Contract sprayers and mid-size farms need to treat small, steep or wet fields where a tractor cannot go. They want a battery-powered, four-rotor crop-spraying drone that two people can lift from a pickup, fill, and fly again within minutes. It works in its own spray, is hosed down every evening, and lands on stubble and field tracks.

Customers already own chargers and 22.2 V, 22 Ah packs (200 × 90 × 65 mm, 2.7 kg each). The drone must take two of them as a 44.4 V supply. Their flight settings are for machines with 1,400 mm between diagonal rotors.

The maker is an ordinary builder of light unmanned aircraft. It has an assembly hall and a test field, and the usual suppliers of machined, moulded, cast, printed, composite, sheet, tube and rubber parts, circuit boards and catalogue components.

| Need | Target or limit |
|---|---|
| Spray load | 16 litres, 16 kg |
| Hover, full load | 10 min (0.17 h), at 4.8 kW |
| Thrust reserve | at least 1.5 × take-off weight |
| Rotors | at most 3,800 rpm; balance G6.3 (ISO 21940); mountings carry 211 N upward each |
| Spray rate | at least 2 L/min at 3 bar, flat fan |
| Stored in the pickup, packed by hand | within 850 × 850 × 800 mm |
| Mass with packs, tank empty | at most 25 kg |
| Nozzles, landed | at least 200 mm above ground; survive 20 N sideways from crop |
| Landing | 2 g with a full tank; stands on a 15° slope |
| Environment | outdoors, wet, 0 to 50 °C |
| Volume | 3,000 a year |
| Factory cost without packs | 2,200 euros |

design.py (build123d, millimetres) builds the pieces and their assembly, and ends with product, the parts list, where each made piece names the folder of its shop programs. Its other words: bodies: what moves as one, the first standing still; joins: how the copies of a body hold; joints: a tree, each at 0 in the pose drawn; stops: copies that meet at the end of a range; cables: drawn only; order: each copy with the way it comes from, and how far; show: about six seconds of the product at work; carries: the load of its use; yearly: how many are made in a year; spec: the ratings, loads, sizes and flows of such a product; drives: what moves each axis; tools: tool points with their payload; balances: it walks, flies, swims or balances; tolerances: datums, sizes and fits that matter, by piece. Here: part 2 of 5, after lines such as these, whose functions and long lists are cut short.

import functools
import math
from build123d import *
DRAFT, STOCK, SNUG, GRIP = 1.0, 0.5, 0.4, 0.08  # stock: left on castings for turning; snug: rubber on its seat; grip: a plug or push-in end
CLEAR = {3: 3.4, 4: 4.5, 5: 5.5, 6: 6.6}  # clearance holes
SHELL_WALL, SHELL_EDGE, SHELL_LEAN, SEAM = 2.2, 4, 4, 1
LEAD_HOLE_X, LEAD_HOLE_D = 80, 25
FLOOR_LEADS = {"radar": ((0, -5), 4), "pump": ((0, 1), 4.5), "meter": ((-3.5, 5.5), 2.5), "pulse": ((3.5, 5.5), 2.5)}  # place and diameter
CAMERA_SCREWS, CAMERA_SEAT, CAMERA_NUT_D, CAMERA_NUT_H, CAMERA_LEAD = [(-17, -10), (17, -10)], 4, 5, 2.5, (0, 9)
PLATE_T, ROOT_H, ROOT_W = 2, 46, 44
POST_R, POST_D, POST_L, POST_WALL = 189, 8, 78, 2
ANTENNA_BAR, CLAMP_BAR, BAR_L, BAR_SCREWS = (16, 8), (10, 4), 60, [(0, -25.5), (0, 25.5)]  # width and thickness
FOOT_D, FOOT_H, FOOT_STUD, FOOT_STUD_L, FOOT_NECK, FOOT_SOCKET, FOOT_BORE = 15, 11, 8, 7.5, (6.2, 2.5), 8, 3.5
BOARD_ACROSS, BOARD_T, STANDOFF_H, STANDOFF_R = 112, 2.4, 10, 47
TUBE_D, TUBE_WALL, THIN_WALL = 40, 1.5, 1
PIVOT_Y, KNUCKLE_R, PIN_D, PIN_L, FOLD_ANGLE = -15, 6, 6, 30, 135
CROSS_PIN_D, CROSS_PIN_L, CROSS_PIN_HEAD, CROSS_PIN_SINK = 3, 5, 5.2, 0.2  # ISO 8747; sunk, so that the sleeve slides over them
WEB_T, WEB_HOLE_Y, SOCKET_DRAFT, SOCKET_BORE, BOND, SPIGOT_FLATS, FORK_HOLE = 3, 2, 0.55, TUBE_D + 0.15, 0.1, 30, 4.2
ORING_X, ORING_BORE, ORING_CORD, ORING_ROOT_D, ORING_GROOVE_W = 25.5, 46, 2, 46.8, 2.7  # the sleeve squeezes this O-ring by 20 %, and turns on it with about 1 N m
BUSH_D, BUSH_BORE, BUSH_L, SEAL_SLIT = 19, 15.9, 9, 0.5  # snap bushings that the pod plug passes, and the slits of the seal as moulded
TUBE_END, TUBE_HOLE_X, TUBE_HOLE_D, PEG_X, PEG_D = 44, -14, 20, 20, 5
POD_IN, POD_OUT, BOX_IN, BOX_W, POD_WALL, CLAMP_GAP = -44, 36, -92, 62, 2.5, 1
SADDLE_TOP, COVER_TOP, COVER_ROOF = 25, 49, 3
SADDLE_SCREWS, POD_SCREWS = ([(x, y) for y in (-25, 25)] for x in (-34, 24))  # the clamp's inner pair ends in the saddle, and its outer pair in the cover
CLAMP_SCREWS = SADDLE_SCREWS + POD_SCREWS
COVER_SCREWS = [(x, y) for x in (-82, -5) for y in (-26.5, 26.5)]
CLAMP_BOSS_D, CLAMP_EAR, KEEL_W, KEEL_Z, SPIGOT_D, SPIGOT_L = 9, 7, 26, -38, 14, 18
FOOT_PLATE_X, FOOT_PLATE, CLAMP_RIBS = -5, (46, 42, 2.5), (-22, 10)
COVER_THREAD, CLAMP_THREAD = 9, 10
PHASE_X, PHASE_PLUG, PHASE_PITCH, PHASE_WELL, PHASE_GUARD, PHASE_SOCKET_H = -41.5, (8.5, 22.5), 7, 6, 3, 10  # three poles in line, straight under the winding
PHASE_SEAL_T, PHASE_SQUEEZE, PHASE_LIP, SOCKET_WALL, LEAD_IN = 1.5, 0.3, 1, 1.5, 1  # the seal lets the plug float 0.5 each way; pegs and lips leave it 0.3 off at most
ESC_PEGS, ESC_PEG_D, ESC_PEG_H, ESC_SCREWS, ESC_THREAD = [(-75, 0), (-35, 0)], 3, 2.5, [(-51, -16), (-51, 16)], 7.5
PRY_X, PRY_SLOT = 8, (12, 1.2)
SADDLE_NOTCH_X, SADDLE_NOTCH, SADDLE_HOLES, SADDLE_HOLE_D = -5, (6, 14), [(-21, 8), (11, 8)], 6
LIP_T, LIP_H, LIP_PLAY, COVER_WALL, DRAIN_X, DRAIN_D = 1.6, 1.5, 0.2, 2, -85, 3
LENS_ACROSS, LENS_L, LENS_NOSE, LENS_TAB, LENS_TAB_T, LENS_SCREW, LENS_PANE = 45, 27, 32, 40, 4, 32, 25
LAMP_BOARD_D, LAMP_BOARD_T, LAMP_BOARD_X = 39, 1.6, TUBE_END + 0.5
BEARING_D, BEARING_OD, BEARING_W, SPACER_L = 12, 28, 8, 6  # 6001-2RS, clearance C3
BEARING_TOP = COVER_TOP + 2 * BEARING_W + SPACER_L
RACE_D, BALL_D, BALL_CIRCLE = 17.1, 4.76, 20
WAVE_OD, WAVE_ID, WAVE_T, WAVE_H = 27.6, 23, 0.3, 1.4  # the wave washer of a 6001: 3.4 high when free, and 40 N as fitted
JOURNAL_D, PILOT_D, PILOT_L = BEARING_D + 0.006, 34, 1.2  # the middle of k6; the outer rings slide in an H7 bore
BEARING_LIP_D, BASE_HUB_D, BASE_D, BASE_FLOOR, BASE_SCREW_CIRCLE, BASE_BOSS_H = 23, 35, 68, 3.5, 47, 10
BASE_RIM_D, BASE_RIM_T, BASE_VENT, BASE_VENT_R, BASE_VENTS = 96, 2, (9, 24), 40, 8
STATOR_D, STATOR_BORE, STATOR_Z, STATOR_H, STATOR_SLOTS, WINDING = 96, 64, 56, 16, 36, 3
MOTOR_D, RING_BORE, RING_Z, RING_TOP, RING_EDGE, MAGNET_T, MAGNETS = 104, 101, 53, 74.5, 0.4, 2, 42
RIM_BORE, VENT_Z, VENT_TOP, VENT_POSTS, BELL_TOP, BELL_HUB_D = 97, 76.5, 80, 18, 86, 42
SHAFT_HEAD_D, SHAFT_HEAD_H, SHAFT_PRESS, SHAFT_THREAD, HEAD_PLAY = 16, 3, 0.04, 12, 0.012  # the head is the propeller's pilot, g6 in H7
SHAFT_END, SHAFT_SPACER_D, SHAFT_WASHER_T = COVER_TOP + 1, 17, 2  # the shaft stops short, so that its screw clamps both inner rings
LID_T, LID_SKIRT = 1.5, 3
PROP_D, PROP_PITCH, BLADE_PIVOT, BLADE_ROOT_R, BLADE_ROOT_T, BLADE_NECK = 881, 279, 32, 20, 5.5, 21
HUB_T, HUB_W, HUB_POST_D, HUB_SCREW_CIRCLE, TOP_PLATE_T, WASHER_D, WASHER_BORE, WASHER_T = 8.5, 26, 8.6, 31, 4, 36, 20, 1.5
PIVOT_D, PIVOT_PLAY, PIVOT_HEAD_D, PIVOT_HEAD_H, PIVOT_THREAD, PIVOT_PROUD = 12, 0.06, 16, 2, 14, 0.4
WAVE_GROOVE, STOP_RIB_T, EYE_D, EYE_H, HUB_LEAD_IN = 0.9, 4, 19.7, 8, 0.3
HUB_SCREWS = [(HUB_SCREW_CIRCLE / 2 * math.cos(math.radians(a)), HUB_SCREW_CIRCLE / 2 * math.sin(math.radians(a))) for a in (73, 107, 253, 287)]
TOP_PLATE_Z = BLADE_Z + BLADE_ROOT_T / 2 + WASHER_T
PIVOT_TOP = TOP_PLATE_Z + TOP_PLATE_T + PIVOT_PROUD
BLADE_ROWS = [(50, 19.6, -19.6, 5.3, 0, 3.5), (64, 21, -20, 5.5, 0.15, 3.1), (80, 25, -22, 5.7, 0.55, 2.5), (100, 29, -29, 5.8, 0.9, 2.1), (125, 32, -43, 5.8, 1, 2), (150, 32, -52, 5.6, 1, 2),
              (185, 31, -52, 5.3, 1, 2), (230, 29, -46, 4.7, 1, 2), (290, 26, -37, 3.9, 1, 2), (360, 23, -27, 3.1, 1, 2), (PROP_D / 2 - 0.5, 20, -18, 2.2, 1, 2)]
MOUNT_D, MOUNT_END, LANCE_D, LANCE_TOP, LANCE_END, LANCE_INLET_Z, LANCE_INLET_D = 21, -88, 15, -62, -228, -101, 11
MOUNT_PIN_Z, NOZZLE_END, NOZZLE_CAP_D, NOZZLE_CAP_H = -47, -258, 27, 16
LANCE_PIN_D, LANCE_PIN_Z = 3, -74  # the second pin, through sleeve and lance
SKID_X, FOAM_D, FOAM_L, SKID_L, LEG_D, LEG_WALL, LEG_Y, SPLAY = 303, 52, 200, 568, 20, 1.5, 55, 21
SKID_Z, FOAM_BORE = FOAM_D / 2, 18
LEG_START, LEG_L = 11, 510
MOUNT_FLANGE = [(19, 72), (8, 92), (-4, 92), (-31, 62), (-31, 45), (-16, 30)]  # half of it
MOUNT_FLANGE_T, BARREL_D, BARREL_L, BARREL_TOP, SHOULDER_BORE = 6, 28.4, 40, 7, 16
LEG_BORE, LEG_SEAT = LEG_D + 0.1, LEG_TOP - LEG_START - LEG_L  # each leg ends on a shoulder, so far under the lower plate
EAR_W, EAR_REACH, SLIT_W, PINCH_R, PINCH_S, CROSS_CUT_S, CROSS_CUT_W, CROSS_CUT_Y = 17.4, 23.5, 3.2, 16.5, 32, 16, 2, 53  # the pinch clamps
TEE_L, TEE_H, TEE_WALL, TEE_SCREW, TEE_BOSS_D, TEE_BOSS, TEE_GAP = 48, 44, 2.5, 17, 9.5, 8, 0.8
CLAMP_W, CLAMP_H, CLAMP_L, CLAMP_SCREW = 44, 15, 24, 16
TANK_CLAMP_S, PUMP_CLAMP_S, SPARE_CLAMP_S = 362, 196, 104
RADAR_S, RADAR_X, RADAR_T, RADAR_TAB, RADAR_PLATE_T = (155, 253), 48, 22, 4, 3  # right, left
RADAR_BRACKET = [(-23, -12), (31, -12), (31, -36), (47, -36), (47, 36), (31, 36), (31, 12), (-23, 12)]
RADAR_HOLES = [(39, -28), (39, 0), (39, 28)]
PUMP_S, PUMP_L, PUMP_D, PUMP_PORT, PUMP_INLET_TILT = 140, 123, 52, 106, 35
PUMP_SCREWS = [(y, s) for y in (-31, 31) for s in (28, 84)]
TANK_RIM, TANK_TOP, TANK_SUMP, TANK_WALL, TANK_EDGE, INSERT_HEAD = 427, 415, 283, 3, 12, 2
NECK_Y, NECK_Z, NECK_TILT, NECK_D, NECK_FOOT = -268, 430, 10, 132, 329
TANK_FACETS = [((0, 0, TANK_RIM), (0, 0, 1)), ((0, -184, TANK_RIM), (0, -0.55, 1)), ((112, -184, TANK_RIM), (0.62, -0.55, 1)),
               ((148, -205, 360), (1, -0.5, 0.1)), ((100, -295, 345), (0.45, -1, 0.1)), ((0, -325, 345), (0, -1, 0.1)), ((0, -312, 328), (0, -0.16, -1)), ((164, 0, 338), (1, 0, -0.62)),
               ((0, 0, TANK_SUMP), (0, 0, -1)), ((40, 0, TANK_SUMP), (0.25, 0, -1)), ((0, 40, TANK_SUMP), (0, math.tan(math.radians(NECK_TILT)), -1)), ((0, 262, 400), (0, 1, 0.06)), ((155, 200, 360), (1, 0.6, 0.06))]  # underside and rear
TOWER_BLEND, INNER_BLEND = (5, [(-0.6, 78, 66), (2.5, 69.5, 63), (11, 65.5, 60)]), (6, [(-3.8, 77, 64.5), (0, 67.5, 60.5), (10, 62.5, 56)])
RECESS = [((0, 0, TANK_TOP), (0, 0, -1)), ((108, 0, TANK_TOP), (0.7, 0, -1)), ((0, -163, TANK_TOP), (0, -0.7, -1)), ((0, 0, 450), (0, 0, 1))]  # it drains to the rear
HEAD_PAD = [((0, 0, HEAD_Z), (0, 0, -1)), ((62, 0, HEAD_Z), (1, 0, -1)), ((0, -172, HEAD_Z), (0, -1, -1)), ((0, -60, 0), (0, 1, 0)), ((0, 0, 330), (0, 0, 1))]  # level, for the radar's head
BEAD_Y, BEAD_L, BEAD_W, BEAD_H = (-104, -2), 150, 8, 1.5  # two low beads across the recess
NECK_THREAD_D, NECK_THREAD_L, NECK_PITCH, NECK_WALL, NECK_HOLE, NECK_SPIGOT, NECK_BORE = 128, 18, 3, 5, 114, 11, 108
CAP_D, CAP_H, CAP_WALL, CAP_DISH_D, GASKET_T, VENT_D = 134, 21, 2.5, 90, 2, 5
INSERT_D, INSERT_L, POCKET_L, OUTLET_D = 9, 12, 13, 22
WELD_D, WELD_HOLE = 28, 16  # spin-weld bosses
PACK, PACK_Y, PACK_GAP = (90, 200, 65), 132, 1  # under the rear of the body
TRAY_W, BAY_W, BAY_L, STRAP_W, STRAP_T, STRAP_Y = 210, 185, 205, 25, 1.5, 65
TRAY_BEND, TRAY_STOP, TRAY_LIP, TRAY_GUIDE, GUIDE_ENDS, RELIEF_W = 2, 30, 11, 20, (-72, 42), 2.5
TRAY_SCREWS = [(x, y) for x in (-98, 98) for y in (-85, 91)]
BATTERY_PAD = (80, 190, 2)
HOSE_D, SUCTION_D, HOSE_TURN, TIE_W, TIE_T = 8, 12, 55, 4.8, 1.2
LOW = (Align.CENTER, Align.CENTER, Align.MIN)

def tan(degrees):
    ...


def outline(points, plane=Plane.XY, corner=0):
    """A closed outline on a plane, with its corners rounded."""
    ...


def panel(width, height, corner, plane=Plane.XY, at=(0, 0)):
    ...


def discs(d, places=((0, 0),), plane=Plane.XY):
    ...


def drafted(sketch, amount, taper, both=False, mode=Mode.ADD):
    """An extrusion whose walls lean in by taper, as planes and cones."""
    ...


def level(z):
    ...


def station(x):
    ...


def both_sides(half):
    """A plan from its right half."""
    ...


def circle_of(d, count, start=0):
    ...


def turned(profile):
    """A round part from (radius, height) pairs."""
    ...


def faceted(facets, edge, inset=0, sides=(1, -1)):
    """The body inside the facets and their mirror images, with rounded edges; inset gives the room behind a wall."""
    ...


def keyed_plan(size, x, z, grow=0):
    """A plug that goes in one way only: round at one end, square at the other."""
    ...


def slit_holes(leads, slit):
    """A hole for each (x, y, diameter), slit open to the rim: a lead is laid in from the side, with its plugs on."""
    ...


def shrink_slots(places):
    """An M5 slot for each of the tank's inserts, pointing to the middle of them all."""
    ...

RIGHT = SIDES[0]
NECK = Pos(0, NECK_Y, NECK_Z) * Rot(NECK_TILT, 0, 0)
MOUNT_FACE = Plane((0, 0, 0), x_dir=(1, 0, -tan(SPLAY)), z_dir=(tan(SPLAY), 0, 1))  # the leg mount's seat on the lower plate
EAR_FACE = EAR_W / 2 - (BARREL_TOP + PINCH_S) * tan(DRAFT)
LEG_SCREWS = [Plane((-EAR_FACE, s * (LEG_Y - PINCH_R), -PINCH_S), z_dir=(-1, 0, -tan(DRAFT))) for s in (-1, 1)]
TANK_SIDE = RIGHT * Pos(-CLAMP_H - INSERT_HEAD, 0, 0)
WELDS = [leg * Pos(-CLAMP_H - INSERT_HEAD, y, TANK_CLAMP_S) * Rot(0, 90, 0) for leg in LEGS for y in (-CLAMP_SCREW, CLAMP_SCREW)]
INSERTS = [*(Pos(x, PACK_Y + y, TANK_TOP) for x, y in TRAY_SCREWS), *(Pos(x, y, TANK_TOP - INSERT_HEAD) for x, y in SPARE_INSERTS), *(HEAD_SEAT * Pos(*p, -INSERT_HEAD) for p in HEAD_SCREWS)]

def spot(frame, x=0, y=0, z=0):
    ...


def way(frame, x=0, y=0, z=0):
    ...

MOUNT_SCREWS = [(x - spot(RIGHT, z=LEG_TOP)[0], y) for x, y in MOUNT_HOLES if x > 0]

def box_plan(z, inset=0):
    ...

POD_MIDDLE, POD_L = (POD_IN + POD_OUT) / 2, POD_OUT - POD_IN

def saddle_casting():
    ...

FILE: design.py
def make_pod_saddle():
    """The upper half of the tube clamp and the floor of the controller's box."""
    with BuildPart() as saddle:
        add(saddle_casting())
        extrude(discs(CLEAR[4], POD_SCREWS), SADDLE_TOP, mode=Mode.SUBTRACT)
        extrude(discs(3.3, SADDLE_SCREWS), SADDLE_TOP, mode=Mode.SUBTRACT)
        extrude(discs(4, SADDLE_SCREWS, level(CLAMP_GAP / 2)), CLAMP_THREAD, mode=Mode.SUBTRACT)
        extrude(discs(SADDLE_HOLE_D, SADDLE_HOLES, Plane.XZ), BOX_W / 2, both=True, mode=Mode.SUBTRACT)
        extrude(discs(3, ESC_SCREWS, level(SADDLE_TOP)), -ESC_THREAD, mode=Mode.SUBTRACT)
    return saddle.part


def clamp_rooms():
    """The hollows of keel and spigot, and the screw holes"""
    with BuildPart() as rooms:
        for x0, x1 in ((POD_IN + 7, PEG_X - 1.2), (PEG_X + 1.2, POD_OUT - 7)):
            drafted(panel(x1 - x0, KEEL_W - 4, 2, level(-14), ((x0 + x1) / 2, 0)), KEEL_Z + 14 + POD_WALL, 2.2)
        drafted(discs(SPIGOT_D - 5, plane=level(KEEL_Z + 3)), -SPIGOT_L - 3, 2.3)
        drafted(discs(CLEAR[4], CLAMP_SCREWS, level(-CLAMP_GAP / 2 - CLAMP_EAR)), CLAMP_EAR, -3.6)
    return rooms.part


def make_pod_clamp(drilled=True):
    """The lower half of the tube clamp, with its keel, its foot plate and the lance's spigot."""
    r, top, middle, length = TUBE_D / 2, -CLAMP_GAP / 2, POD_MIDDLE, POD_L
    with BuildPart() as clamp:
        extrude(discs(TUBE_D + 2 * POD_WALL + 1, plane=station(POD_IN)), length)
        for x in CLAMP_RIBS:
            revolve(outline([(x - 2.5, 0), (x - 2.5, r), (x - 1.5, r + 7), (x + 1.5, r + 7), (x + 2.5, r), (x + 2.5, 0)]), Axis.X)
        drafted(panel(length, 80, 1, level(top), (middle, 0)), -40, 1.5, mode=Mode.INTERSECT)
        drafted(panel(length - 8, KEEL_W + 1.5, 3, level(-10), (middle, 0)), KEEL_Z + 10, 1.5)
        drafted(panel(10, 9, 1.5, level(-15), (POD_OUT + 0.05 - 5, 0)), 15 - LENS_SCREW - 4.5, SOCKET_DRAFT)  # for the lens
        drafted(discs(CLAMP_BOSS_D + 1.5, CLAMP_SCREWS, level(top)), -CLAMP_EAR, 2)
        drafted(discs(SPIGOT_D + 0.4, plane=level(KEEL_Z)), -SPIGOT_L, 1.2)
        drafted(discs(8, CLAMP_SCREWS, level(top - CLAMP_EAR)), -20, -2, mode=Mode.SUBTRACT)
        # the foot plate and its posts under the ribs draw sideways
        long, wide, thick = FOOT_PLATE
        for s in (1, -1):
            side = Plane((0, s * (KEEL_W / 2 - 1), KEEL_Z), x_dir=(-s, 0, 0), z_dir=(0, s, 0))
            drafted(panel(long, thick + 0.4, 0.8, side, (-s * FOOT_PLATE_X, thick / 2 + 0.2)), (wide - KEEL_W) / 2 + 1, 1.5)
            for x in CLAMP_RIBS:
                drafted(panel(3, -KEEL_Z - 17, 0.8, side, (-s * x, (-KEEL_Z - 15) / 2)), 5, 3)
        extrude(discs(TUBE_D, plane=station(POD_IN - 1)), length + 2, mode=Mode.SUBTRACT)
        add(clamp_rooms(), mode=Mode.SUBTRACT)
        drafted(discs(PEG_D - 0.1, [(PEG_X, 0)], level(1.8 - r)), KEEL_Z + r, -2)  # against turning
        if drilled:
            extrude(discs(LANCE_PIN_D, [(0, MOUNT_PIN_Z)], Plane.XZ), SPIGOT_D, both=True, mode=Mode.SUBTRACT)
            extrude(discs(3, [(0, -LENS_SCREW)], station(POD_OUT)), -9, mode=Mode.SUBTRACT)
    return clamp.part


BASE_SCREWS = circle_of(BASE_SCREW_CIRCLE, 4, 45)


def cover_body(inset=0, roof=0):
    with BuildPart() as body:
        drafted(box_plan(SADDLE_TOP, inset), COVER_TOP - SADDLE_TOP - roof, 2.2)
        split(bisect_by=Plane((BOX_IN, 0, COVER_TOP - 9), z_dir=(-0.6, 0, 1)).offset(-roof), keep=Keep.BOTTOM)
        for s in (1, -1):
            split(bisect_by=Plane((0, s * BOX_W / 2, COVER_TOP - 5), z_dir=(0, s, 1)).offset(-roof), keep=Keep.BOTTOM)
    return body.part


def cover_casting():
    """Its screws stand on both sides of the rotor's axis."""
    roof, floor = level(COVER_TOP), level(SADDLE_TOP)
    with BuildPart() as cover:
        add(cover_body())
        with BuildPart(mode=Mode.SUBTRACT):
            add(cover_body(COVER_WALL, COVER_ROOF))
            drafted(discs(6.6, COVER_SCREWS, floor), COVER_TOP - SADDLE_TOP, -2.2, mode=Mode.SUBTRACT)
            drafted(discs(8.6, POD_SCREWS, floor), COVER_TOP - SADDLE_TOP, -2.2, mode=Mode.SUBTRACT)
            drafted(discs(6, [(x + k, y * 1.1) for x, y in POD_SCREWS for k in (-1.5, 4.6)], floor), COVER_TOP - SADDLE_TOP, -2.2, mode=Mode.SUBTRACT)  # webs from these bosses to the corners
            drafted(discs(PILOT_D + 3.5, plane=roof.offset(-COVER_ROOF - WAVE_H)), COVER_ROOF, -10, mode=Mode.SUBTRACT)
        drafted(discs(PILOT_D + 0.2, plane=roof), -WAVE_H, 1, mode=Mode.SUBTRACT)
        extrude(discs(WAVE_ID - 2, plane=roof), -COVER_ROOF - WAVE_H, mode=Mode.SUBTRACT)
        extrude(discs(CLEAR[4], BASE_SCREWS, roof), -COVER_ROOF, mode=Mode.SUBTRACT)
        extrude(keyed_plan(PHASE_PLUG, PHASE_X, COVER_TOP, PHASE_SEAL_T), -COVER_ROOF, mode=Mode.SUBTRACT)
        for s in (1, -1):  # a slot in each side, to lever the cover off
            drafted(panel(PRY_SLOT[0], 8, 1, floor, (PRY_X, s * BOX_W / 2)), PRY_SLOT[1], 8, mode=Mode.SUBTRACT)
    return cover.part


def make_pod_cover():
    """The controller's box and heat sink; the motor stands on it."""
    with BuildPart() as cover:
        add(cover_casting())
        extrude(discs(2.5, COVER_SCREWS, level(SADDLE_TOP)), COVER_THREAD + 3, mode=Mode.SUBTRACT)
        extrude(discs(3, COVER_SCREWS, level(SADDLE_TOP)), COVER_THREAD, mode=Mode.SUBTRACT)
        extrude(discs(3.3, POD_SCREWS, level(SADDLE_TOP)), CLAMP_THREAD + 3, mode=Mode.SUBTRACT)
        extrude(discs(4, POD_SCREWS, level(SADDLE_TOP)), CLAMP_THREAD, mode=Mode.SUBTRACT)
    return cover.part


def make_lens():
    """Along z from the pod's end; +x is down."""
    seat, r = LAMP_BOARD_X - POD_OUT + LAMP_BOARD_T, (TUBE_D + BOND) / 2
    with BuildPart() as lens:
        with BuildSketch():
            RegularPolygon(LENS_ACROSS / 2, 8, major_radius=False, rotation=22.5)
        with BuildSketch(level(LENS_L - 11)):
            RegularPolygon(LENS_ACROSS / 2 - 0.6, 8, major_radius=False, rotation=22.5)
        with BuildSketch(level(LENS_L)):
            RegularPolygon(LENS_NOSE / 2, 8, major_radius=False, rotation=22.5)
        loft(ruled=True)
        drafted(outline(circle_of(LENS_PANE / math.cos(math.pi / 8), 8, 22.5), level(LENS_L)), -0.6, 45, mode=Mode.SUBTRACT)
        drafted(outline([(18, -11), (LENS_TAB, -7), (LENS_TAB, 7), (18, 11)], corner=3), LENS_TAB_T, 3)
        drafted(discs(CLEAR[3], [(LENS_SCREW, 0)]), LENS_TAB_T, -DRAFT, mode=Mode.SUBTRACT)
        room = [(0, 0), (r + 0.15, 0), (r, seat), (r - 1.8, seat), (r - 2, LENS_L - 12), (LENS_NOSE / 2 - 2, LENS_L - 2.5), (0, LENS_L - 2.5)]
        revolve(outline(room, Plane.XZ), Axis.Z, mode=Mode.SUBTRACT)
    return lens.part


def make_lamp_board():
    with BuildPart() as board:
        extrude(discs(LAMP_BOARD_D), LAMP_BOARD_T)
    return board.part


# ======== Motor; all but the shaft's spacer in the pod's frame
BASE_TOP, STATOR_TOP = BEARING_TOP + 2, STATOR_Z + STATOR_H


def base_casting(stock=STOCK):
    z0, floor, seat, hub = COVER_TOP - stock, COVER_TOP + BASE_FLOOR, STATOR_BORE / 2, BASE_HUB_D / 2
    bore, pilot = BEARING_OD / 2 - stock, PILOT_D / 2 + stock
    profile = [(bore, z0 - PILOT_L), (pilot, z0 - PILOT_L), (pilot + 0.2, z0), (BASE_D / 2, z0), (BASE_D / 2 - 0.3, STATOR_Z + stock), (seat + stock + 0.5, STATOR_Z + stock), (seat + stock, STATOR_TOP), (seat - 2.2, STATOR_TOP), (seat - 3, floor),
               (hub + 0.8, floor), (hub, BASE_TOP), (BEARING_LIP_D / 2, BASE_TOP), (BEARING_LIP_D / 2, BEARING_TOP - stock), (bore - 0.8, BEARING_TOP - stock)]
    with BuildPart() as base:
        revolve(outline(profile, Plane.XZ), Axis.Z)
        drafted(discs(8.6, BASE_SCREWS, level(floor - 0.5)), BASE_BOSS_H - BASE_FLOOR + 0.5, 3)
        with BuildPart():  # the rim under the rotor, with the cooling air's inlets and a gap for the phase plug
            revolve(outline([(seat, z0), (BASE_RIM_D / 2 + stock, z0), (BASE_RIM_D / 2 + stock - 0.1, COVER_TOP + BASE_RIM_T), (seat, COVER_TOP + BASE_RIM_T)], Plane.XZ), Axis.Z)
            for k in range(BASE_VENTS):
                size, r = (BASE_VENT, BASE_VENT_R) if k else ((20, PHASE_PLUG[1] + 6), BASE_D / 2 + 10.2)
                drafted(panel(*size, 3, Plane(Rot(0, 0, 180 + k * 360 / BASE_VENTS) * level(z0).location), (r, 0)), BASE_RIM_T + stock, -4, mode=Mode.SUBTRACT)
    return base.part


def make_motor_base():
    """Carries the stator outside and both bearings inside: the upper one bears on its lip, and the lower one floats on a wave washer."""
    seat, bore, pilot, foot = STATOR_BORE / 2 - 0.025, BEARING_OD / 2, PILOT_D / 2, COVER_TOP - PILOT_L
    with BuildPart() as base:
        add(base_casting())
        split(bisect_by=level(foot), keep=Keep.TOP)
        revolve(outline([(pilot - 0.3, foot), (60, foot), (60, STATOR_Z), (BASE_RIM_D / 2, STATOR_Z), (BASE_RIM_D / 2, COVER_TOP), (pilot, COVER_TOP), (pilot, foot + 0.3)], Plane.XZ), Axis.Z, mode=Mode.SUBTRACT)
        revolve(outline([(0, foot), (bore + 0.5, foot), (bore, foot + 0.5), (bore, BEARING_TOP), (0, BEARING_TOP)], Plane.XZ), Axis.Z, mode=Mode.SUBTRACT)
        revolve(outline([(seat, STATOR_Z), (40, STATOR_Z), (40, STATOR_TOP), (seat - 0.5, STATOR_TOP), (seat, STATOR_TOP - 0.5)], Plane.XZ), Axis.Z, mode=Mode.SUBTRACT)
        extrude(discs(4, BASE_SCREWS, level(COVER_TOP)), BASE_BOSS_H, mode=Mode.SUBTRACT)
    return base.part


def make_shaft_spacer():
    with BuildPart() as spacer:
        extrude(discs(SHAFT_SPACER_D - 0.2), SPACER_L)
        extrude(discs(SHAFT_SPACER_D - 4), SPACER_L, mode=Mode.SUBTRACT)
    return spacer.part


def make_motor_shaft():
    r, tight, head = JOURNAL_D / 2, (BEARING_D + SHAFT_PRESS) / 2, (SHAFT_HEAD_D - HEAD_PLAY) / 2
    profile = [(0, SHAFT_END), (r - 0.5, SHAFT_END), (r, SHAFT_END + 0.5), (r, BEARING_TOP + 0.5), (tight, BEARING_TOP + 1.5), (tight, BELL_TOP), (head, BELL_TOP),
               (head, BELL_TOP + SHAFT_HEAD_H - 0.5), (head - 0.5, BELL_TOP + SHAFT_HEAD_H), (0, BELL_TOP + SHAFT_HEAD_H)]
    with BuildPart() as shaft:
        revolve(outline(profile, Plane.XZ), Axis.Z)
        extrude(discs(4.2, plane=level(SHAFT_END)), SHAFT_THREAD + 4, mode=Mode.SUBTRACT)
        extrude(discs(5, plane=level(SHAFT_END)), SHAFT_THREAD, mode=Mode.SUBTRACT)
    return shaft.part


def make_rotor_ring():
    """The magnets' back iron."""
    with BuildPart() as ring:
        extrude(discs(MOTOR_D, plane=level(RING_Z)), RING_TOP - RING_Z)
        extrude(discs(RING_BORE, plane=level(RING_Z)), RING_TOP - RING_Z, mode=Mode.SUBTRACT)
        chamfer(ring.faces().sort_by(Axis.Z)[0].edges(), RING_EDGE)
    return ring.part


def bell_casting(stock=STOCK):
    r, rim, nose, under = MOTOR_D / 2, RIM_BORE / 2, SHAFT_HEAD_D / 2, BASE_TOP + 1.5
    with BuildPart() as bell:
        revolve(outline([(rim + 0.3, STATOR_TOP + 0.2), (RING_BORE / 2 + stock, STATOR_TOP + 0.2), (RING_BORE / 2 + stock + 0.1, RING_TOP - stock), (r + stock - 0.1, RING_TOP - stock), (r + stock, VENT_Z), (rim, VENT_Z)], Plane.XZ), Axis.Z)
        revolve(outline([(0, BEARING_TOP - stock), (nose, BEARING_TOP - stock), (nose + 0.3, under), (nose + 2, under), (nose + 2.1, VENT_Z), (nose + 2, BELL_TOP - 4), (0, BELL_TOP - 4)], Plane.XZ), Axis.Z)
        drafted(discs(BELL_HUB_D + 0.6, plane=level(VENT_Z)), BELL_TOP + stock - VENT_Z, 1.8)
        with BuildPart(mode=Mode.SUBTRACT):  # the hub is hollow between its screw bosses
            drafted(discs(BELL_HUB_D - 5, plane=level(VENT_Z)), BELL_TOP - VENT_Z - 3, 4)
            drafted(discs(2 * nose + 4.2, plane=level(VENT_Z)), BELL_TOP - VENT_Z, -4, mode=Mode.SUBTRACT)
            drafted(discs(12, HUB_SCREWS, level(VENT_Z)), BELL_TOP - VENT_Z, -4, mode=Mode.SUBTRACT)
        for k in range(VENT_POSTS):  # every second post runs in to the hub as a spoke and fan vane
            inner = BELL_HUB_D / 2 - 1 if k % 2 else rim + 0.2
            drafted(panel(r - 0.2 - inner, 5, 1, Plane(Rot(0, 0, k * 360 / VENT_POSTS) * level(VENT_Z).location), ((r - 0.2 + inner) / 2, 0)), VENT_TOP - VENT_Z, 4)
        drafted(discs(BEARING_D - 2 * stock, plane=level(BEARING_TOP - stock)), BELL_TOP - BEARING_TOP + 2 * stock, 2.5, mode=Mode.SUBTRACT)
    return bell.part


def make_bell():
    """Its top is faced as the propeller's seat."""
    spigot = RING_BORE / 2 - 0.025
    with BuildPart() as bell:
        add(bell_casting())
        split(bisect_by=level(BEARING_TOP), keep=Keep.TOP)
        split(bisect_by=level(BELL_TOP), keep=Keep.BOTTOM)
        revolve(outline([(spigot - 0.4, STATOR_TOP + 0.2), (60, STATOR_TOP + 0.2), (60, VENT_TOP), (MOTOR_D / 2, VENT_TOP), (MOTOR_D / 2, RING_TOP), (spigot, RING_TOP), (spigot, STATOR_TOP + 0.6)], Plane.XZ), Axis.Z, mode=Mode.SUBTRACT)
        extrude(discs(BEARING_D, plane=level(BEARING_TOP)), BELL_TOP - BEARING_TOP, mode=Mode.SUBTRACT)
        drafted(discs(BEARING_D + 1, plane=level(BELL_TOP)), -1, 45, mode=Mode.SUBTRACT)
        extrude(discs(4, HUB_SCREWS, level(VENT_Z)), BELL_TOP - VENT_Z, mode=Mode.SUBTRACT)
    return bell.part


def make_motor_lid():
    r, hole, top = MOTOR_D / 2, BELL_HUB_D / 2 + 0.3, BELL_TOP - 0.3
    with BuildPart() as lid:
        with BuildSketch(Plane.XZ):
            with BuildLine():
                Polyline((r - 0.1, VENT_TOP + LID_SKIRT - 1.5), (r, VENT_TOP), (r - 2.2, VENT_TOP), (r - 2.6, VENT_TOP + LID_SKIRT - LID_T), (hole, top - LID_T), (hole, top), (r - 1.8, VENT_TOP + LID_SKIRT))
                RadiusArc((r - 1.8, VENT_TOP + LID_SKIRT), (r - 0.1, VENT_TOP + LID_SKIRT - 1.5), 2)
            make_face()
        revolve(axis=Axis.Z)
    return lid.part


# ======== Propeller
def hub_plan(end_d=HUB_W, grow=0):
    """A bar for the pivots, with an ear on each side for the screws."""
    with BuildSketch() as plan:
        Rectangle(2 * BLADE_PIVOT, HUB_W + 2 * grow)
        RectangleRounded(HUB_W + 2 * grow, HUB_SCREW_CIRCLE + 12 + 2 * grow, 3.5)
        with Locations(*PIVOT_HOLES):
            Circle(end_d / 2 + grow)
        fillet([v for v in plan.vertices() if abs(abs(v.Y) - HUB_W / 2 - grow) < 0.01 and abs(v.X) < HUB_W / 2 + 1], 2)
    return plan.sketch


PIVOT_HOLES = [(-BLADE_PIVOT, 0), (BLADE_PIVOT, 0)]


def hub_casting(stock=STOCK):
    """z = 0 on the bell. The two posts space the top plate, and their ribs stop the blades where they lie side by side."""
    top, (x, y) = TOP_PLATE_Z - BELL_TOP, HUB_SCREWS[0]
    with BuildPart() as hub:
        drafted(hub_plan(WASHER_D, 0.5).moved(Pos(0, 0, -stock)), HUB_T + stock, 3)
        for s in (1, -1):
            drafted(panel(2 * x + HUB_POST_D + 0.6, HUB_POST_D + 0.6, HUB_POST_D / 2, level(HUB_T), (0, s * y)), top - HUB_T, 1.3)
            drafted(panel(2 * (BLADE_PIVOT - BLADE_ROOT_R) - 0.2, STOP_RIB_T, 1.5, level(HUB_T), (0, s * y)), top - HUB_T, 1.3)
        drafted(discs(SHAFT_HEAD_D - 2 * stock, plane=level(HUB_T)), -HUB_T - stock, 2.5, mode=Mode.SUBTRACT)
        drafted(discs(CLEAR[4] - 0.2, HUB_SCREWS, level(-stock)), top + stock, -1.2, mode=Mode.SUBTRACT)
        # for each pivot: a groove for its wave washer, a recess for its head, and the cored bore
        with BuildPart(mode=Mode.SUBTRACT):
            drafted(discs(WAVE_OD + 0.7, PIVOT_HOLES, level(HUB_T)), -WAVE_GROOVE, 5)
            drafted(discs(WAVE_ID - 1, PIVOT_HOLES, level(HUB_T)), -WAVE_GROOVE, -5, mode=Mode.SUBTRACT)
        drafted(discs(PIVOT_HEAD_D + 1, PIVOT_HOLES, level(-stock)), PIVOT_HEAD_H + 0.3 + stock, 5, mode=Mode.SUBTRACT)
        drafted(discs(PIVOT_D - 2 * STOCK, PIVOT_HOLES, level(HUB_T)), -HUB_T, 2.5, mode=Mode.SUBTRACT)
    return hub.part


def make_propeller_hub():
    """Seat, pilot and both pivot bores are cut in one set-up."""
    with BuildPart() as hub:
        add(hub_casting())
        split(bisect_by=Plane.XY, keep=Keep.TOP)
        extrude(discs(SHAFT_HEAD_D), HUB_T, mode=Mode.SUBTRACT)
        drafted(discs(SHAFT_HEAD_D + 2 * HUB_LEAD_IN), 2 * HUB_LEAD_IN, 45, mode=Mode.SUBTRACT)
        extrude(discs(PIVOT_D, PIVOT_HOLES), HUB_T, mode=Mode.SUBTRACT)
    return hub.part


def make_hub_plate(bore=PIVOT_D):
    with BuildPart() as plate:
        extrude(hub_plan(), TOP_PLATE_T)
        extrude(discs(CLEAR[4], HUB_SCREWS), TOP_PLATE_T, mode=Mode.SUBTRACT)
        extrude(discs(bore, PIVOT_HOLES), TOP_PLATE_T, mode=Mode.SUBTRACT)
        extrude(discs(10), TOP_PLATE_T, mode=Mode.SUBTRACT)
    return plate.part


PIVOT_SEAT = HUB_T - PIVOT_HEAD_H - 0.3
PIVOT_L = PIVOT_TOP - BELL_TOP - HUB_T + PIVOT_SEAT


def make_pivot_bush():
    """z = 0 on its head. Pressed through the hub from below, it takes the blade's 4 kN in hub and plate."""
    tight, r, head = (PIVOT_D + SHAFT_PRESS) / 2, (PIVOT_D - PIVOT_PLAY) / 2, PIVOT_HEAD_D / 2 - 0.05
    with BuildPart() as bush:
        add(turned([(2.5, -PIVOT_HEAD_H), (head, -PIVOT_HEAD_H), (head, 0), (tight, 0), (tight, PIVOT_SEAT - 0.5), (r, PIVOT_SEAT), (r, PIVOT_L - 0.4), (r - 0.4, PIVOT_L), (2.5, PIVOT_L)]))
        extrude(discs(6, plane=level(PIVOT_L)), -PIVOT_THREAD, mode=Mode.SUBTRACT)
    return bush.part


def blade_slope(row):
    """The rise of the chord toward the leading edge."""
    return tan(row[4] * math.degrees(math.atan(PROP_PITCH / (2 * math.pi * row[0]))))


def aerofoil(row):
    """A section across the blade: thickest toward the leading edge, flatter below, and blunt enough behind for the melt to fill it."""
    radius, lead, trail, thick, _, full = row
    nose, x, sides = 0.4 * (3.5 - full), radius - BLADE_PIVOT, []
    depth = lambda c: (1 - c * c) ** (1 / full) * (1 + nose * c + 0.6 * nose * min(c, 0) ** 10)
    for s in (1, -1):
        points = []
        for k in range(11):
            c = s * math.cos(k * math.pi / 10)
            y = (lead + trail) / 2 + (lead - trail) / 2 * c
            rise = s * thick / 2 * depth(c) / depth(nose / 2) * (1 + s * nose / 2)
            points.append(Vector(x, y, rise + y * blade_slope(row)))
        ways = [Vector(0, 0, w * 2 * abs((p - e).Z - (p - e).Y * blade_slope(row)) * 0.55) for w, p, e in ((s, points[1], points[0]), (-s, points[-2], points[-1]))]
        sides.append(Edge.make_spline(points, ways, parameters=list(range(11)), scale=False))
    return Face(Wire(sides))


@functools.cache
def make_blade_ccw():
    """From its pivot along +x."""
    with BuildPart() as blade:
        with BuildSketch() as root:
            Circle(BLADE_ROOT_R)
            Rectangle(BLADE_NECK, 2 * BLADE_ROOT_R, align=(Align.MIN, Align.CENTER))
        drafted(root.sketch, BLADE_ROOT_T / 2, 2, both=True)
        split(bisect_by=station(0.4 - BLADE_ROOT_R), keep=Keep.TOP)  # a flat for the gate
        drafted(discs(EYE_D), EYE_H / 2, DRAFT, both=True)  # the eye is longer than the root is thick, and centres both washers
        loft([aerofoil(row) for row in BLADE_ROWS])
        drafted(discs(PIVOT_D + 0.15), EYE_H / 2, -0.5, both=True, mode=Mode.SUBTRACT)
    return blade.part


def make_blade_cw():
    with BuildPart() as blade:
        add(mirror(make_blade_ccw(), Plane.XZ, mode=Mode.PRIVATE))
    return blade.part


# ======== Lance
def make_lance_mount():
    """A rubber sleeve that lets the lance give way; it is pinned at both ends."""
    r, spigot_end, socket, grip = MOUNT_D / 2, KEEL_Z - SPIGOT_L, (SPIGOT_D - SNUG) / 2, (LANCE_D - SNUG) / 2
    profile = [(socket, KEEL_Z), (r + 0.5, KEEL_Z), (r - 0.5, MOUNT_END + 2), (r - 1.5, MOUNT_END), (grip, MOUNT_END), (grip, LANCE_TOP), (0, LANCE_TOP + 1), (0, spigot_end - 1),
               (socket - 1, spigot_end - 1), (socket, spigot_end)]
    with BuildPart() as mount:
        revolve(outline(profile, Plane.XZ), Axis.Z)
        extrude(discs(LANCE_PIN_D, [(0, MOUNT_PIN_Z), (0, LANCE_PIN_Z)], Plane.XZ), MOUNT_D, both=True, mode=Mode.SUBTRACT)
    return mount.part


def tube(d, wall, z0, z1):
    with BuildPart() as stock:
        with BuildSketch(level(z0)):
            Circle(d / 2)
            Circle(d / 2 - wall, mode=Mode.SUBTRACT)
        extrude(amount=z1 - z0)
    return stock.part


def make_lance():
    with BuildPart() as lance:
        add(tube(LANCE_D, THIN_WALL, LANCE_END, LANCE_TOP))
        extrude(discs(LANCE_INLET_D, [(0, LANCE_INLET_Z)], Plane.YZ), -LANCE_D, mode=Mode.SUBTRACT)
        extrude(discs(LANCE_PIN_D, [(0, LANCE_PIN_Z)], Plane.XZ), LANCE_D, both=True, mode=Mode.SUBTRACT)
    return lance.part


# ======== Landing gear
LEG_AXES = [(0, -LEG_Y), (0, LEG_Y)]


def mount_barrels(grow=0):
    """Each barrel is slit toward the other, between two ears."""
    top, length = level(BARREL_TOP), BARREL_TOP + BARREL_L
    with BuildPart() as barrels:
        drafted(discs(BARREL_D + grow, LEG_AXES, top), -length, DRAFT)
        for s in (1, -1):
            drafted(panel(EAR_W + grow, EAR_REACH + grow, 2, top, (0, s * (LEG_Y - EAR_REACH / 2))), -length, DRAFT)
            drafted(panel(SLIT_W - grow / 4, EAR_REACH, 0.8, level(-BARREL_L), (0, s * (LEG_Y - EAR_REACH / 2 - 4))), BARREL_L - LEG_SEAT - 2, DRAFT, mode=Mode.SUBTRACT)
    return barrels.part


def mount_casting():
    """z up the legs, 0 under the lower plate. Its flange reaches under two arm roots, which take the legs' moment."""
    with BuildPart() as mount:
        drafted(outline([*MOUNT_FLANGE, *((x, -y) for x, y in MOUNT_FLANGE[::-1])], level(13), 5), -30, 2)
        split(bisect_by=MOUNT_FACE.offset(-MOUNT_FLANGE_T), keep=Keep.TOP)
        add(mount_barrels())
        split(bisect_by=MOUNT_FACE, keep=Keep.BOTTOM)
        drafted(discs(LEG_BORE - STOCK, LEG_AXES, level(-BARREL_L)), BARREL_L - LEG_SEAT - STOCK, 1.5, mode=Mode.SUBTRACT)
        drafted(discs(SHOULDER_BORE, LEG_AXES, level(-LEG_SEAT - STOCK)), LEG_SEAT + BARREL_TOP, 3, mode=Mode.SUBTRACT)
    return mount.part


def make_leg_mount():
    """A cut across each slit frees the lower 22 mm as a collar, which its screw draws shut on the leg."""
    with BuildPart() as mount:
        add(mount_casting())
        extrude(discs(LEG_BORE, LEG_AXES, level(-BARREL_L)), BARREL_L - LEG_SEAT, mode=Mode.SUBTRACT)
        drafted(discs(LEG_BORE + 1, LEG_AXES, level(-BARREL_L)), 1, 45, mode=Mode.SUBTRACT)
        extrude(panel(2 * BARREL_D, 2 * CROSS_CUT_Y, 1, level(-CROSS_CUT_S)), -CROSS_CUT_W, mode=Mode.SUBTRACT)
        extrude(discs(CLEAR[5], MOUNT_SCREWS, MOUNT_FACE), -MOUNT_FLANGE_T, mode=Mode.SUBTRACT)
        for plane in LEG_SCREWS:
            extrude(discs(CLEAR[4], plane=plane), -EAR_FACE, mode=Mode.SUBTRACT)
            extrude(discs(4, plane=plane), -EAR_W, mode=Mode.SUBTRACT)
    return mount.part


def make_leg():
    return tube(LEG_D, LEG_WALL, LEG_START, LEG_START + LEG_L)


def make_skid():
    return tube(LEG_D, LEG_WALL, -SKID_L / 2, SKID_L / 2)


TEE_CLEAR, TEE_TAPPED = (TEE_SCREW, TEE_SCREW), (-TEE_SCREW, TEE_SCREW)

def tee_casting():
    """One half: x along the skid, y up the leg, z = 0 in the plane of both."""
    d, face = LEG_D + 2 * TEE_WALL, level(TEE_GAP / 2)
    with BuildPart() as tee:
        extrude(discs(d, plane=Plane.YZ), TEE_L / 2, both=True)
        extrude(discs(d, plane=Plane.XZ), -TEE_H)
        drafted(outline([(-TEE_L / 2, 5), (TEE_L / 2, 5), (TEE_L / 2, 22), (8, TEE_H - 4), (-8, TEE_H - 4), (-TEE_L / 2, 22)], face, 3), TEE_WALL, 2)
        drafted(discs(TEE_BOSS_D, [TEE_CLEAR, TEE_TAPPED], face), TEE_BOSS - TEE_GAP / 2, 2)
        drafted(panel(TEE_L - 0.4, TEE_H + 20, 1, face, (0, TEE_H / 2 - 10.2)), d, DRAFT, mode=Mode.INTERSECT)
        extrude(discs(LEG_D, plane=Plane.YZ), TEE_L, both=True, mode=Mode.SUBTRACT)
        extrude(discs(LEG_D, plane=Plane.XZ), -TEE_H, mode=Mode.SUBTRACT)
        drafted(discs(CLEAR[4] + 0.6, [TEE_CLEAR]), TEE_BOSS, 2.5, mode=Mode.SUBTRACT)
    return tee.part


def make_skid_tee():
    """Two halves alike: each takes the other's screw."""
    with BuildPart() as tee:
        add(tee_casting())
        extrude(discs(4, [TEE_TAPPED]), TEE_BOSS, mode=Mode.SUBTRACT)
    return tee.part


def make_foam_sleeve():
    """z = 0 at the skid's end."""
    with BuildPart() as foam:
        extrude(discs(FOAM_D), -FOAM_L)
        fillet(foam.edges().sort_by(Axis.Z)[0], 14)
        fillet(foam.edges().sort_by(Axis.Z)[-1], 5)
        extrude(discs(FOAM_BORE), -FOAM_L, mode=Mode.SUBTRACT)
    return foam.part


def clamp_section():
    """The tube lies along z, the screws along x."""
    with BuildSketch() as sketch:
        with Locations((CLAMP_GAP / 2, 0)):
            Rectangle(CLAMP_H - CLAMP_GAP / 2, CLAMP_W, align=(Align.MIN, Align.CENTER))
        Circle(LEG_D / 2, mode=Mode.SUBTRACT)
        fillet(sketch.vertices(), 0.8)
    return sketch.sketch


def clamp_half(hole):
    with BuildPart() as clamp:
        extrude(clamp_section(), CLAMP_L / 2, both=True)
        extrude(discs(hole, [(-CLAMP_SCREW, 0), (CLAMP_SCREW, 0)], Plane.YZ), CLAMP_H, mode=Mode.SUBTRACT)
    return clamp.part


def make_tube_clamp():
    return clamp_half(CLEAR[5])


def make_clamp_base():
    """The tapped half."""
    return clamp_half(5)


def make_radar_bracket():
    """x outward from the leg, y up it."""
    with BuildPart() as bracket:
        extrude(outline(RADAR_BRACKET, corner=4), RADAR_PLATE_T)
        extrude(discs(CLEAR[5], [(-CLAMP_SCREW, 0), (CLAMP_SCREW, 0)]), RADAR_PLATE_T, mode=Mode.SUBTRACT)
        extrude(discs(CLEAR[4], RADAR_HOLES), RADAR_PLATE_T, mode=Mode.SUBTRACT)
    return bracket.part


def make_pump_plate():
    """Across the right legs; x along the skid, y up from the pump's lower end."""
    w, s = LEG_Y + CLAMP_W / 2, PUMP_CLAMP_S - PUMP_S
    with BuildPart() as plate:
        extrude(outline(both_sides([(38, 19), (38, 32), (w, s - CLAMP_L / 2), (w, s + CLAMP_L / 2), (38, 93)]), corner=5), PLATE_T)
        extrude(discs(CLEAR[5], [(y + k, s) for y in (-LEG_Y, LEG_Y) for k in (-CLAMP_SCREW, CLAMP_SCREW)]), PLATE_T, mode=Mode.SUBTRACT)
        extrude(discs(CLEAR[4], PUMP_SCREWS), PLATE_T, mode=Mode.SUBTRACT)
        extrude(panel(36, 40, 8, at=(0, s)), PLATE_T, mode=Mode.SUBTRACT)
    return plate.part


def flat_bar(width, thick, screw_hole):
    """Across an arm's root; z = 0 on its underside."""
    with BuildPart() as bar:
        Box(width, BAR_L, thick, align=LOW)
        extrude(discs(screw_hole, BAR_SCREWS), thick, mode=Mode.SUBTRACT)
    return bar.part


def make_antenna_bar():
    with BuildPart() as bar:
        add(flat_bar(*ANTENNA_BAR, 4))
        extrude(discs(FOOT_STUD), ANTENNA_BAR[1], mode=Mode.SUBTRACT)
    return bar.part


def make_clamp_bar():
    return flat_bar(*CLAMP_BAR, CLEAR[4])


def make_antenna_foot():
    """Hollow for the lead; z = 0 on the antenna bar."""
    r, stud, neck, bore = FOOT_D / 2, FOOT_STUD / 2, FOOT_NECK[0] / 2, FOOT_BORE / 2
    profile = [(bore, -FOOT_STUD_L), (stud - 0.9, -FOOT_STUD_L), (stud, 0.9 - FOOT_STUD_L), (stud, -FOOT_NECK[1]), (neck, -FOOT_NECK[1]), (neck, 0), (r, 0), (r, FOOT_H - 2), (r - 2, FOOT_H), (bore, FOOT_H)]
    with BuildPart() as foot:
        revolve(outline(profile, Plane.XZ), Axis.Z)
        extrude(discs(POST_D + BOND, plane=level(FOOT_H)), -FOOT_SOCKET, mode=Mode.SUBTRACT)
    return foot.part


def make_antenna_post():
    return tube(POST_D, POST_WALL, 0, POST_L)


# ======== Tank
SHOULDER = Plane(NECK).offset(-NECK_THREAD_L)


@functools.cache
def tank_hull():
    side = (tuple(spot(TANK_SIDE)), tuple(way(RIGHT, x=1)))
    with BuildPart() as tank:
        add(faceted([*TANK_FACETS, side], TANK_EDGE))
        with BuildPart() as tower:  # upright, cut off aslant for the neck
            extrude(discs(NECK_D, [(0, SHOULDER.origin.Y)], level(NECK_FOOT)), NECK_Z - NECK_FOOT + 20)
            fillet(tower.edges().sort_by(Axis.Z)[0], TANK_EDGE)
            split(bisect_by=SHOULDER, keep=Keep.BOTTOM)
    return tank.part


def tower_blend(shift, sections, inset=0):
    (_, y0, z0), normal = TANK_FACETS[1]
    y = SHOULDER.origin.Y + shift
    with BuildPart() as blend:
        for height, width, length in sections:
            with BuildSketch(Plane((0, y, z0 - normal[1] * (y - y0) + height), x_dir=(1, 0, 0), z_dir=normal)):
                Ellipse(width, length * Vector(normal).length)
        loft()
        split(bisect_by=SHOULDER.offset(-inset - 0.5), keep=Keep.BOTTOM)
    return blend.part


def tank_recess(inset=0):
    """With the beads in its floor; with inset, its image behind the wall."""
    with BuildPart() as recess:
        add(faceted(RECESS, TANK_EDGE, -inset))
        for y in BEAD_Y:
            drafted(panel(BEAD_L - inset, BEAD_W + 2 - inset / 2, 4, level(TANK_TOP - inset), (0, y)), BEAD_H, 60, mode=Mode.SUBTRACT)
    return recess.part


@functools.cache
def tank_body():
    """The mould's room; pins in it form a blind pocket for each insert."""
    with BuildPart() as tank:
        add(tank_hull())
        add(tower_blend(*TOWER_BLEND))
        add(faceted(HEAD_PAD, TANK_EDGE))
        add(tank_recess(), mode=Mode.SUBTRACT)
        for p in INSERTS:
            extrude(discs(INSERT_D - GRIP, plane=Plane(p).offset(INSERT_HEAD)), -INSERT_HEAD - POCKET_L, mode=Mode.SUBTRACT)
    return tank.part


@functools.cache
def tank_room():
    """The wall closes round each pocket as a boss, so that no hole leads through to the liquid."""
    with BuildPart() as cup:
        extrude(discs(INSERT_D + 2 * TANK_WALL), -POCKET_L - TANK_WALL)
        fillet(cup.edges().sort_by(Axis.Z)[0], TANK_WALL)
    with BuildPart() as room:
        add(tank_hull())
        offset(amount=-TANK_WALL)
        add(tower_blend(*INNER_BLEND, TANK_WALL))
        add(faceted(HEAD_PAD, TANK_EDGE, TANK_WALL))
        add(tank_recess(TANK_WALL), mode=Mode.SUBTRACT)
        with Locations(*INSERTS):
            add(cup.part, mode=Mode.SUBTRACT)
    return room.part


def make_tank():
    with BuildPart() as tank:
        add(tank_body())
        add(tank_room(), mode=Mode.SUBTRACT)
        with Locations(SHOULDER):
            Cylinder(NECK_HOLE / 2, 2 * TANK_WALL + 2, mode=Mode.SUBTRACT)
        with Locations(*WELDS):
            Cylinder(WELD_HOLE / 2, 2 * TANK_WALL + 2, mode=Mode.SUBTRACT)
        with Locations((0, 0, TANK_SUMP)):
            Cylinder(OUTLET_D / 2, 2 * TANK_WALL + 2, mode=Mode.SUBTRACT)
    return tank.part


STRAINER_SEAT = 3 - NECK_THREAD_L


def make_filler_neck(stock=0):
    """Spin-welded onto the tank; z = 0 on its rim. Under the cap"""
    r, rim, spigot, bore, foot = NECK_THREAD_D / 2, NECK_THREAD_D / 2 - NECK_WALL, NECK_HOLE / 2 - 0.2, NECK_BORE / 2, -NECK_THREAD_L - NECK_SPIGOT
    outside = [(r + stock, -NECK_THREAD_L), (r + stock / 3, 0)] if stock else [(r, -NECK_THREAD_L), (r, -1), (r - 1, 0)]
    return turned([(bore, foot), (spigot - 0.2, foot), (spigot, -NECK_THREAD_L), *outside, (rim, 0), (rim - 0.3, STRAINER_SEAT), (bore + 0.2, STRAINER_SEAT)])


CAP_SEAT = GASKET_T * 0.85  # above the neck: the squeezed gasket
CAP_FOOT = CAP_SEAT + CAP_WALL - CAP_H


def make_filler_cap(threaded=True):
    """z = 0 on the neck's rim. The thread is cut after moulding"""
    r, top, dish, bore = CAP_D / 2, CAP_SEAT + CAP_WALL, CAP_DISH_D / 2, NECK_THREAD_D / 2
    core = bore - 0.55 * NECK_PITCH
    inside = [(bore, CAP_SEAT), (bore, CAP_FOOT)] if threaded else [(core - 0.3, CAP_SEAT), (core - 0.1, CAP_FOOT + 1.7), (bore, CAP_FOOT)]
    profile = [(r, CAP_FOOT), (r - 0.1, CAP_FOOT + 4), (r - 0.6, CAP_FOOT + 5), (r - 0.8, top - 2), (r - 2.4, top), (r - 6, top), (r - 7, top + 1.2), (dish + 8, top + 1.2), (dish + 7, top), (dish + 1.5, top),
               (dish, top - 2), (VENT_D / 2, top - 2), (VENT_D / 2, CAP_SEAT - 2), (dish + 1, CAP_SEAT - 2), (dish + 2.5, CAP_SEAT), *inside]
    with BuildPart() as cap:
        revolve(outline(profile, Plane.XZ), Axis.Z)
    return cap.part


def make_cap_gasket():
    with BuildPart() as gasket:
        extrude(discs(NECK_THREAD_D + SNUG), GASKET_T)
        extrude(discs(NECK_HOLE), GASKET_T, mode=Mode.SUBTRACT)
    return gasket.part


STRAP_X = PACK[0] + PACK_GAP / 2 + STRAP_T / 2


def tray_floor():
    """The flat between the bends, with the reliefs beside the guides."""
    y0, y1 = GUIDE_ENDS
    cut = TRAY_W / 2 - BAY_W / 2 + TRAY_BEND
    with BuildSketch() as floor:
        Rectangle(TRAY_W, BAY_L - 2 * TRAY_BEND)
        for s in (1, -1):
            with Locations((s * TRAY_W / 2, (y0 + y1) / 2)):
                Rectangle(2 * cut, y1 - y0, mode=Mode.SUBTRACT)
            with Locations(*((s * TRAY_W / 2, y) for y in (y0 - RELIEF_W / 2, y1 + RELIEF_W / 2))):
                Rectangle(2 * (cut + PLATE_T), RELIEF_W, mode=Mode.SUBTRACT)
            with Locations((s * STRAP_X, STRAP_Y)):
                SlotOverall(STRAP_W + 6, 4, rotation=90, mode=Mode.SUBTRACT)
            with Locations(*((s * 44, -78 + 26 * k) for k in range(7))):
                SlotOverall(66, 10, rotation=s * 25, mode=Mode.SUBTRACT)
        add(shrink_slots(TRAY_SCREWS), mode=Mode.SUBTRACT)
    return floor.sketch


# the tray's flanges: the middle of the floor's edge, the way out, length and height
TRAY_FLANGES = [*(((s * (BAY_W / 2 - TRAY_BEND), sum(GUIDE_ENDS) / 2), (s, 0), GUIDE_ENDS[1] - GUIDE_ENDS[0], TRAY_GUIDE) for s in (1, -1)),
                *(((0, s * (BAY_L / 2 - TRAY_BEND)), (0, s), TRAY_W, height) for s, height in ((1, TRAY_LIP), (-1, TRAY_STOP)))]


def make_battery_plate():
    """The packs slide in between two guides up to the front wall, and drop behind the rear lip"""
    outer = TRAY_BEND + PLATE_T
    with BuildPart() as plate:
        extrude(tray_floor(), PLATE_T)
        for edge, (x, y), length, height in TRAY_FLANGES:
            with BuildSketch(Plane(edge, x_dir=(x, y, 0), z_dir=(y, -x, 0))):
                with BuildLine():
                    RadiusArc((0, 0), (outer, outer), -outer)
                    Polyline((outer, outer), (outer, height), (TRAY_BEND, height), (TRAY_BEND, outer))
                    RadiusArc((TRAY_BEND, outer), (0, PLATE_T), TRAY_BEND)
                    Line((0, PLATE_T), (0, 0))
                make_face()
            extrude(amount=length / 2, both=True)
    return plate.part


def make_battery_pad():
    """Keeps a pack off the metal, and from sliding"""
    width, length, thick = BATTERY_PAD
    with BuildPart() as pad:
        extrude(panel(width, length, 6), thick)
    return pad.part


# ======== Standard parts
def screw(d, length, button=False):
    """ISO 4762, or ISO 7380 with a button head."""
    head, key = {3: (5.5, 2.5), 4: (7, 3), 5: (8.5, 4), 6: (10, 5)}[d] if not button else {3: (5.7, 2), 4: (7.6, 2.5), 5: (9.5, 3)}[d]
    r, h, c = head / 2, d * 0.55 if button else d, d * 0.12
    crown = [(r, h * 0.15), (r * 0.9, h * 0.4), (r * 0.7, h * 0.75), (r * 0.42, h)] if button else [(r, h * 0.9), (r - h * 0.1, h)]
    with BuildPart() as part:
        revolve(outline([(0, -length), (d / 2 - c, -length), (d / 2, c - length), (d / 2, 0), (r, 0), *crown, (0, h)], Plane.XZ), Axis.Z)
        with BuildSketch(level(h)):
            RegularPolygon(key / 2, 6, major_radius=False)
        extrude(amount=-h * 0.55, mode=Mode.SUBTRACT)
    return part.part


def make_tapping_screw():
    with BuildPart() as part:
        revolve(outline([(0, -9.5), (0.3, -9.5), (1.45, -7.2), (1.45, 0), (2.75, 0), (2.75, 1.4), (1.8, 2.4), (0, 2.4)], Plane.XZ), Axis.Z)
    return part.part


def make_lock_nut():
    d, across, hexagon, height = 4, 7, 3.2, 5
    with BuildPart() as nut:
        with BuildSketch():
            RegularPolygon(across / 2, 6, major_radius=False)
        extrude(amount=hexagon)
        Cylinder(across * 0.45, height, align=LOW)
        extrude(discs(d), height, mode=Mode.SUBTRACT)
    return nut.part


def panel_nut(d, across, height):
    with BuildPart() as nut:
        with BuildSketch():
            RegularPolygon(across / 2, 6, major_radius=False)
            Circle(d / 2, mode=Mode.SUBTRACT)
        extrude(amount=height)
    return nut.part


def ring(outer, inner, height):
    return tube(outer, (outer - inner) / 2, 0, height)


def make_outer_ring():
    with BuildPart() as outer:
        add(ring(BEARING_OD, RACE_D, BEARING_W))
        for z, depth in ((0, 0.4), (BEARING_W, -0.4)):
            extrude(discs(BEARING_LIP_D, plane=level(z)), depth, mode=Mode.SUBTRACT)
        with Locations((0, 0, BEARING_W / 2)):
            Torus(BALL_CIRCLE / 2, BALL_D / 2)
    return outer.part


def make_inner_ring():
    with BuildPart() as inner:
        add(ring(RACE_D, BEARING_D, BEARING_W))
        with Locations((0, 0, BEARING_W / 2)):
            Torus(BALL_CIRCLE / 2, BALL_D / 2 + 0.02, mode=Mode.SUBTRACT)
    return inner.part


def make_wave_washer():
    """Three waves, as fitted; z = 0 under its lower crests."""
    wave = (WAVE_H - WAVE_T) / 2
    rim = lambda d: Edge.make_spline([(x, y, wave + wave * math.cos(math.radians(30 * k))) for k, (x, y) in enumerate(circle_of(d, 36))], periodic=True)
    with BuildPart() as washer:
        extrude(Face.make_surface_from_curves(rim(WAVE_ID), rim(WAVE_OD)), WAVE_T, dir=(0, 0, 1))
    return washer.part


def make_lock_ring():
    with BuildPart() as o_ring:
        Torus((ORING_BORE + ORING_CORD) / 2 + 0.1, ORING_CORD / 2)
    return o_ring.part


def make_hinge_pin():
    """Tight in both halves, it holds the folded arm with about 3.5 N m."""
    with BuildPart() as pin:
        Cylinder(PIN_D / 2, PIN_L)
        chamfer(pin.edges().filter_by(GeomType.CIRCLE), PIN_D / 10)
        Cylinder(0.25 * PIN_D, PIN_L, mode=Mode.SUBTRACT)
    return pin.part


def spring_pin(d, length):
    """ISO 8752, as fitted; z = 0 in its middle."""
    with BuildPart() as pin:
        Cylinder(d / 2, length)
        chamfer(pin.edges().filter_by(GeomType.CIRCLE), d / 10)
        Cylinder(0.3 * d, length, mode=Mode.SUBTRACT)
        Box(d, 0.12 * d, length, align=(Align.MIN, Align.CENTER, Align.CENTER), mode=Mode.SUBTRACT)
    return pin.part


def make_cross_pin():
    """ISO 8747, as driven; z = 0 on its countersunk head. Only its chamfered tip passes the tube's wall, which leaves the bore to the leads."""
    r, head = CROSS_PIN_D / 2, CROSS_PIN_HEAD / 2
    with BuildPart() as pin:
        add(turned([(0, 0), (head, 0), (r, r - head), (r, 0.5 - CROSS_PIN_L), (r - 0.5, -CROSS_PIN_L), (0, -CROSS_PIN_L)]))
        with Locations((0, 0, -CROSS_PIN_L)), PolarLocations(r, 3):
            Box(0.4, 0.4, CROSS_PIN_L - 1.5, rotation=(0, 0, 45), align=LOW, mode=Mode.SUBTRACT)
    return pin.part


def make_standoff():
    across = 5.5
    with BuildPart() as post:
        Cylinder(0.59 * across, STANDOFF_H, align=LOW)
        chamfer(post.edges().filter_by(GeomType.CIRCLE), 0.08 * across)
        with BuildSketch():
            RegularPolygon(across / 2, 6, major_radius=False, rotation=30)
            Circle(1.5, mode=Mode.SUBTRACT)
        extrude(amount=STANDOFF_H, mode=Mode.INTERSECT)
    return post.part


def make_lead_grommet():
    """z = 0 on the panel's upper face."""
    r, lip, bore, flange = LEAD_HOLE_D / 2, 15.5, 9.5, 2
    return turned([(bore, flange), (lip, flange), (lip, 0), (r, 0), (r, -SHELL_WALL), (lip, -SHELL_WALL), (lip, -SHELL_WALL - flange), (bore, -SHELL_WALL - flange)])


def make_floor_grommet():
    """Split, with a hole for each lead: the plugs pass the shell's bare hole first. On the left, the spare holes vent and drain the body."""
    with BuildPart() as grommet:
        add(make_lead_grommet())
        extrude(discs(LEAD_HOLE_D - 1), -SHELL_WALL)
        extrude(slit_holes([(*place, d) for place, d in FLOOR_LEADS.values()], 0.2), 5, both=True, mode=Mode.SUBTRACT)
    return grommet.part


def make_arm_stopper():
    """Shuts the lead hole of an arm that has no antenna"""
    r = (FOOT_BORE + GRIP) / 2
    return turned([(0, 1), (3, 1), (3, 0), (r, 0), (r, -4.5), (r - 0.5, -5), (0, -5)])


def make_camera_nut():
    """Pressed into the shell from inside."""
    r = (CAMERA_NUT_D + GRIP) / 2
    return turned([(1.5, -0.2), (r, -0.2), (r, -SHELL_WALL), (4, -SHELL_WALL), (4, -SHELL_WALL - CAMERA_NUT_H), (1.5, -SHELL_WALL - CAMERA_NUT_H)])


def make_lead_bush():
    """z = 0 under its head; the barbs of its four fingers catch behind a 3 mm wall."""
    r, bore = BUSH_D / 2, BUSH_BORE / 2
    with BuildPart() as bush:
        add(turned([(bore + 0.6, 1.2), (r + 1.2, 1.2), (r + 1.2, 0), (r, 0), (r, -WEB_T), (r + 0.5, -WEB_T), (r - 0.2, -WEB_T - 3), (r - 0.2, -BUSH_L), (r - 1, -BUSH_L), (r - 1, -1), (bore, 0), (bore, 0.6)]))
        with Locations((0, 0, -BUSH_L)), PolarLocations(r, 4, 45):
            Box(4, 2, BUSH_L, align=LOW, mode=Mode.SUBTRACT)
    return bush.part


def cable_tie(size, corner, other_d):
    """Round a tube along z, and a hose or lead on its +x side."""
    with BuildPart() as tie:
        with BuildSketch(mode=Mode.PRIVATE) as inside:
            RectangleRounded(size, size, corner) if corner < size / 2 else Circle(size / 2)
            r, far = other_d / 2 + 0.3, size / 2 + other_d / 2 + 0.3
            lean = math.acos((size / 2 - r) / far) if corner == size / 2 else math.radians(35)
            x0, y0 = (size / 2 - corner + corner * math.cos(lean), size / 2 - corner + corner * math.sin(lean))
            x1, y1 = far + r * math.cos(lean), r * math.sin(lean)
            Polygon((x0, -y0), (x1, -y1), (x1, y1), (x0, y0), align=None)
            with Locations((far, 0)):
                Circle(r)
        with BuildSketch():
            add(inside.sketch)
            offset(amount=TIE_T)
            with Locations((far + r + 2.5, 0)):
                Rectangle(4.5, 6)
            add(inside.sketch, mode=Mode.SUBTRACT)
        extrude(amount=TIE_W / 2, both=True)
    return tie.part
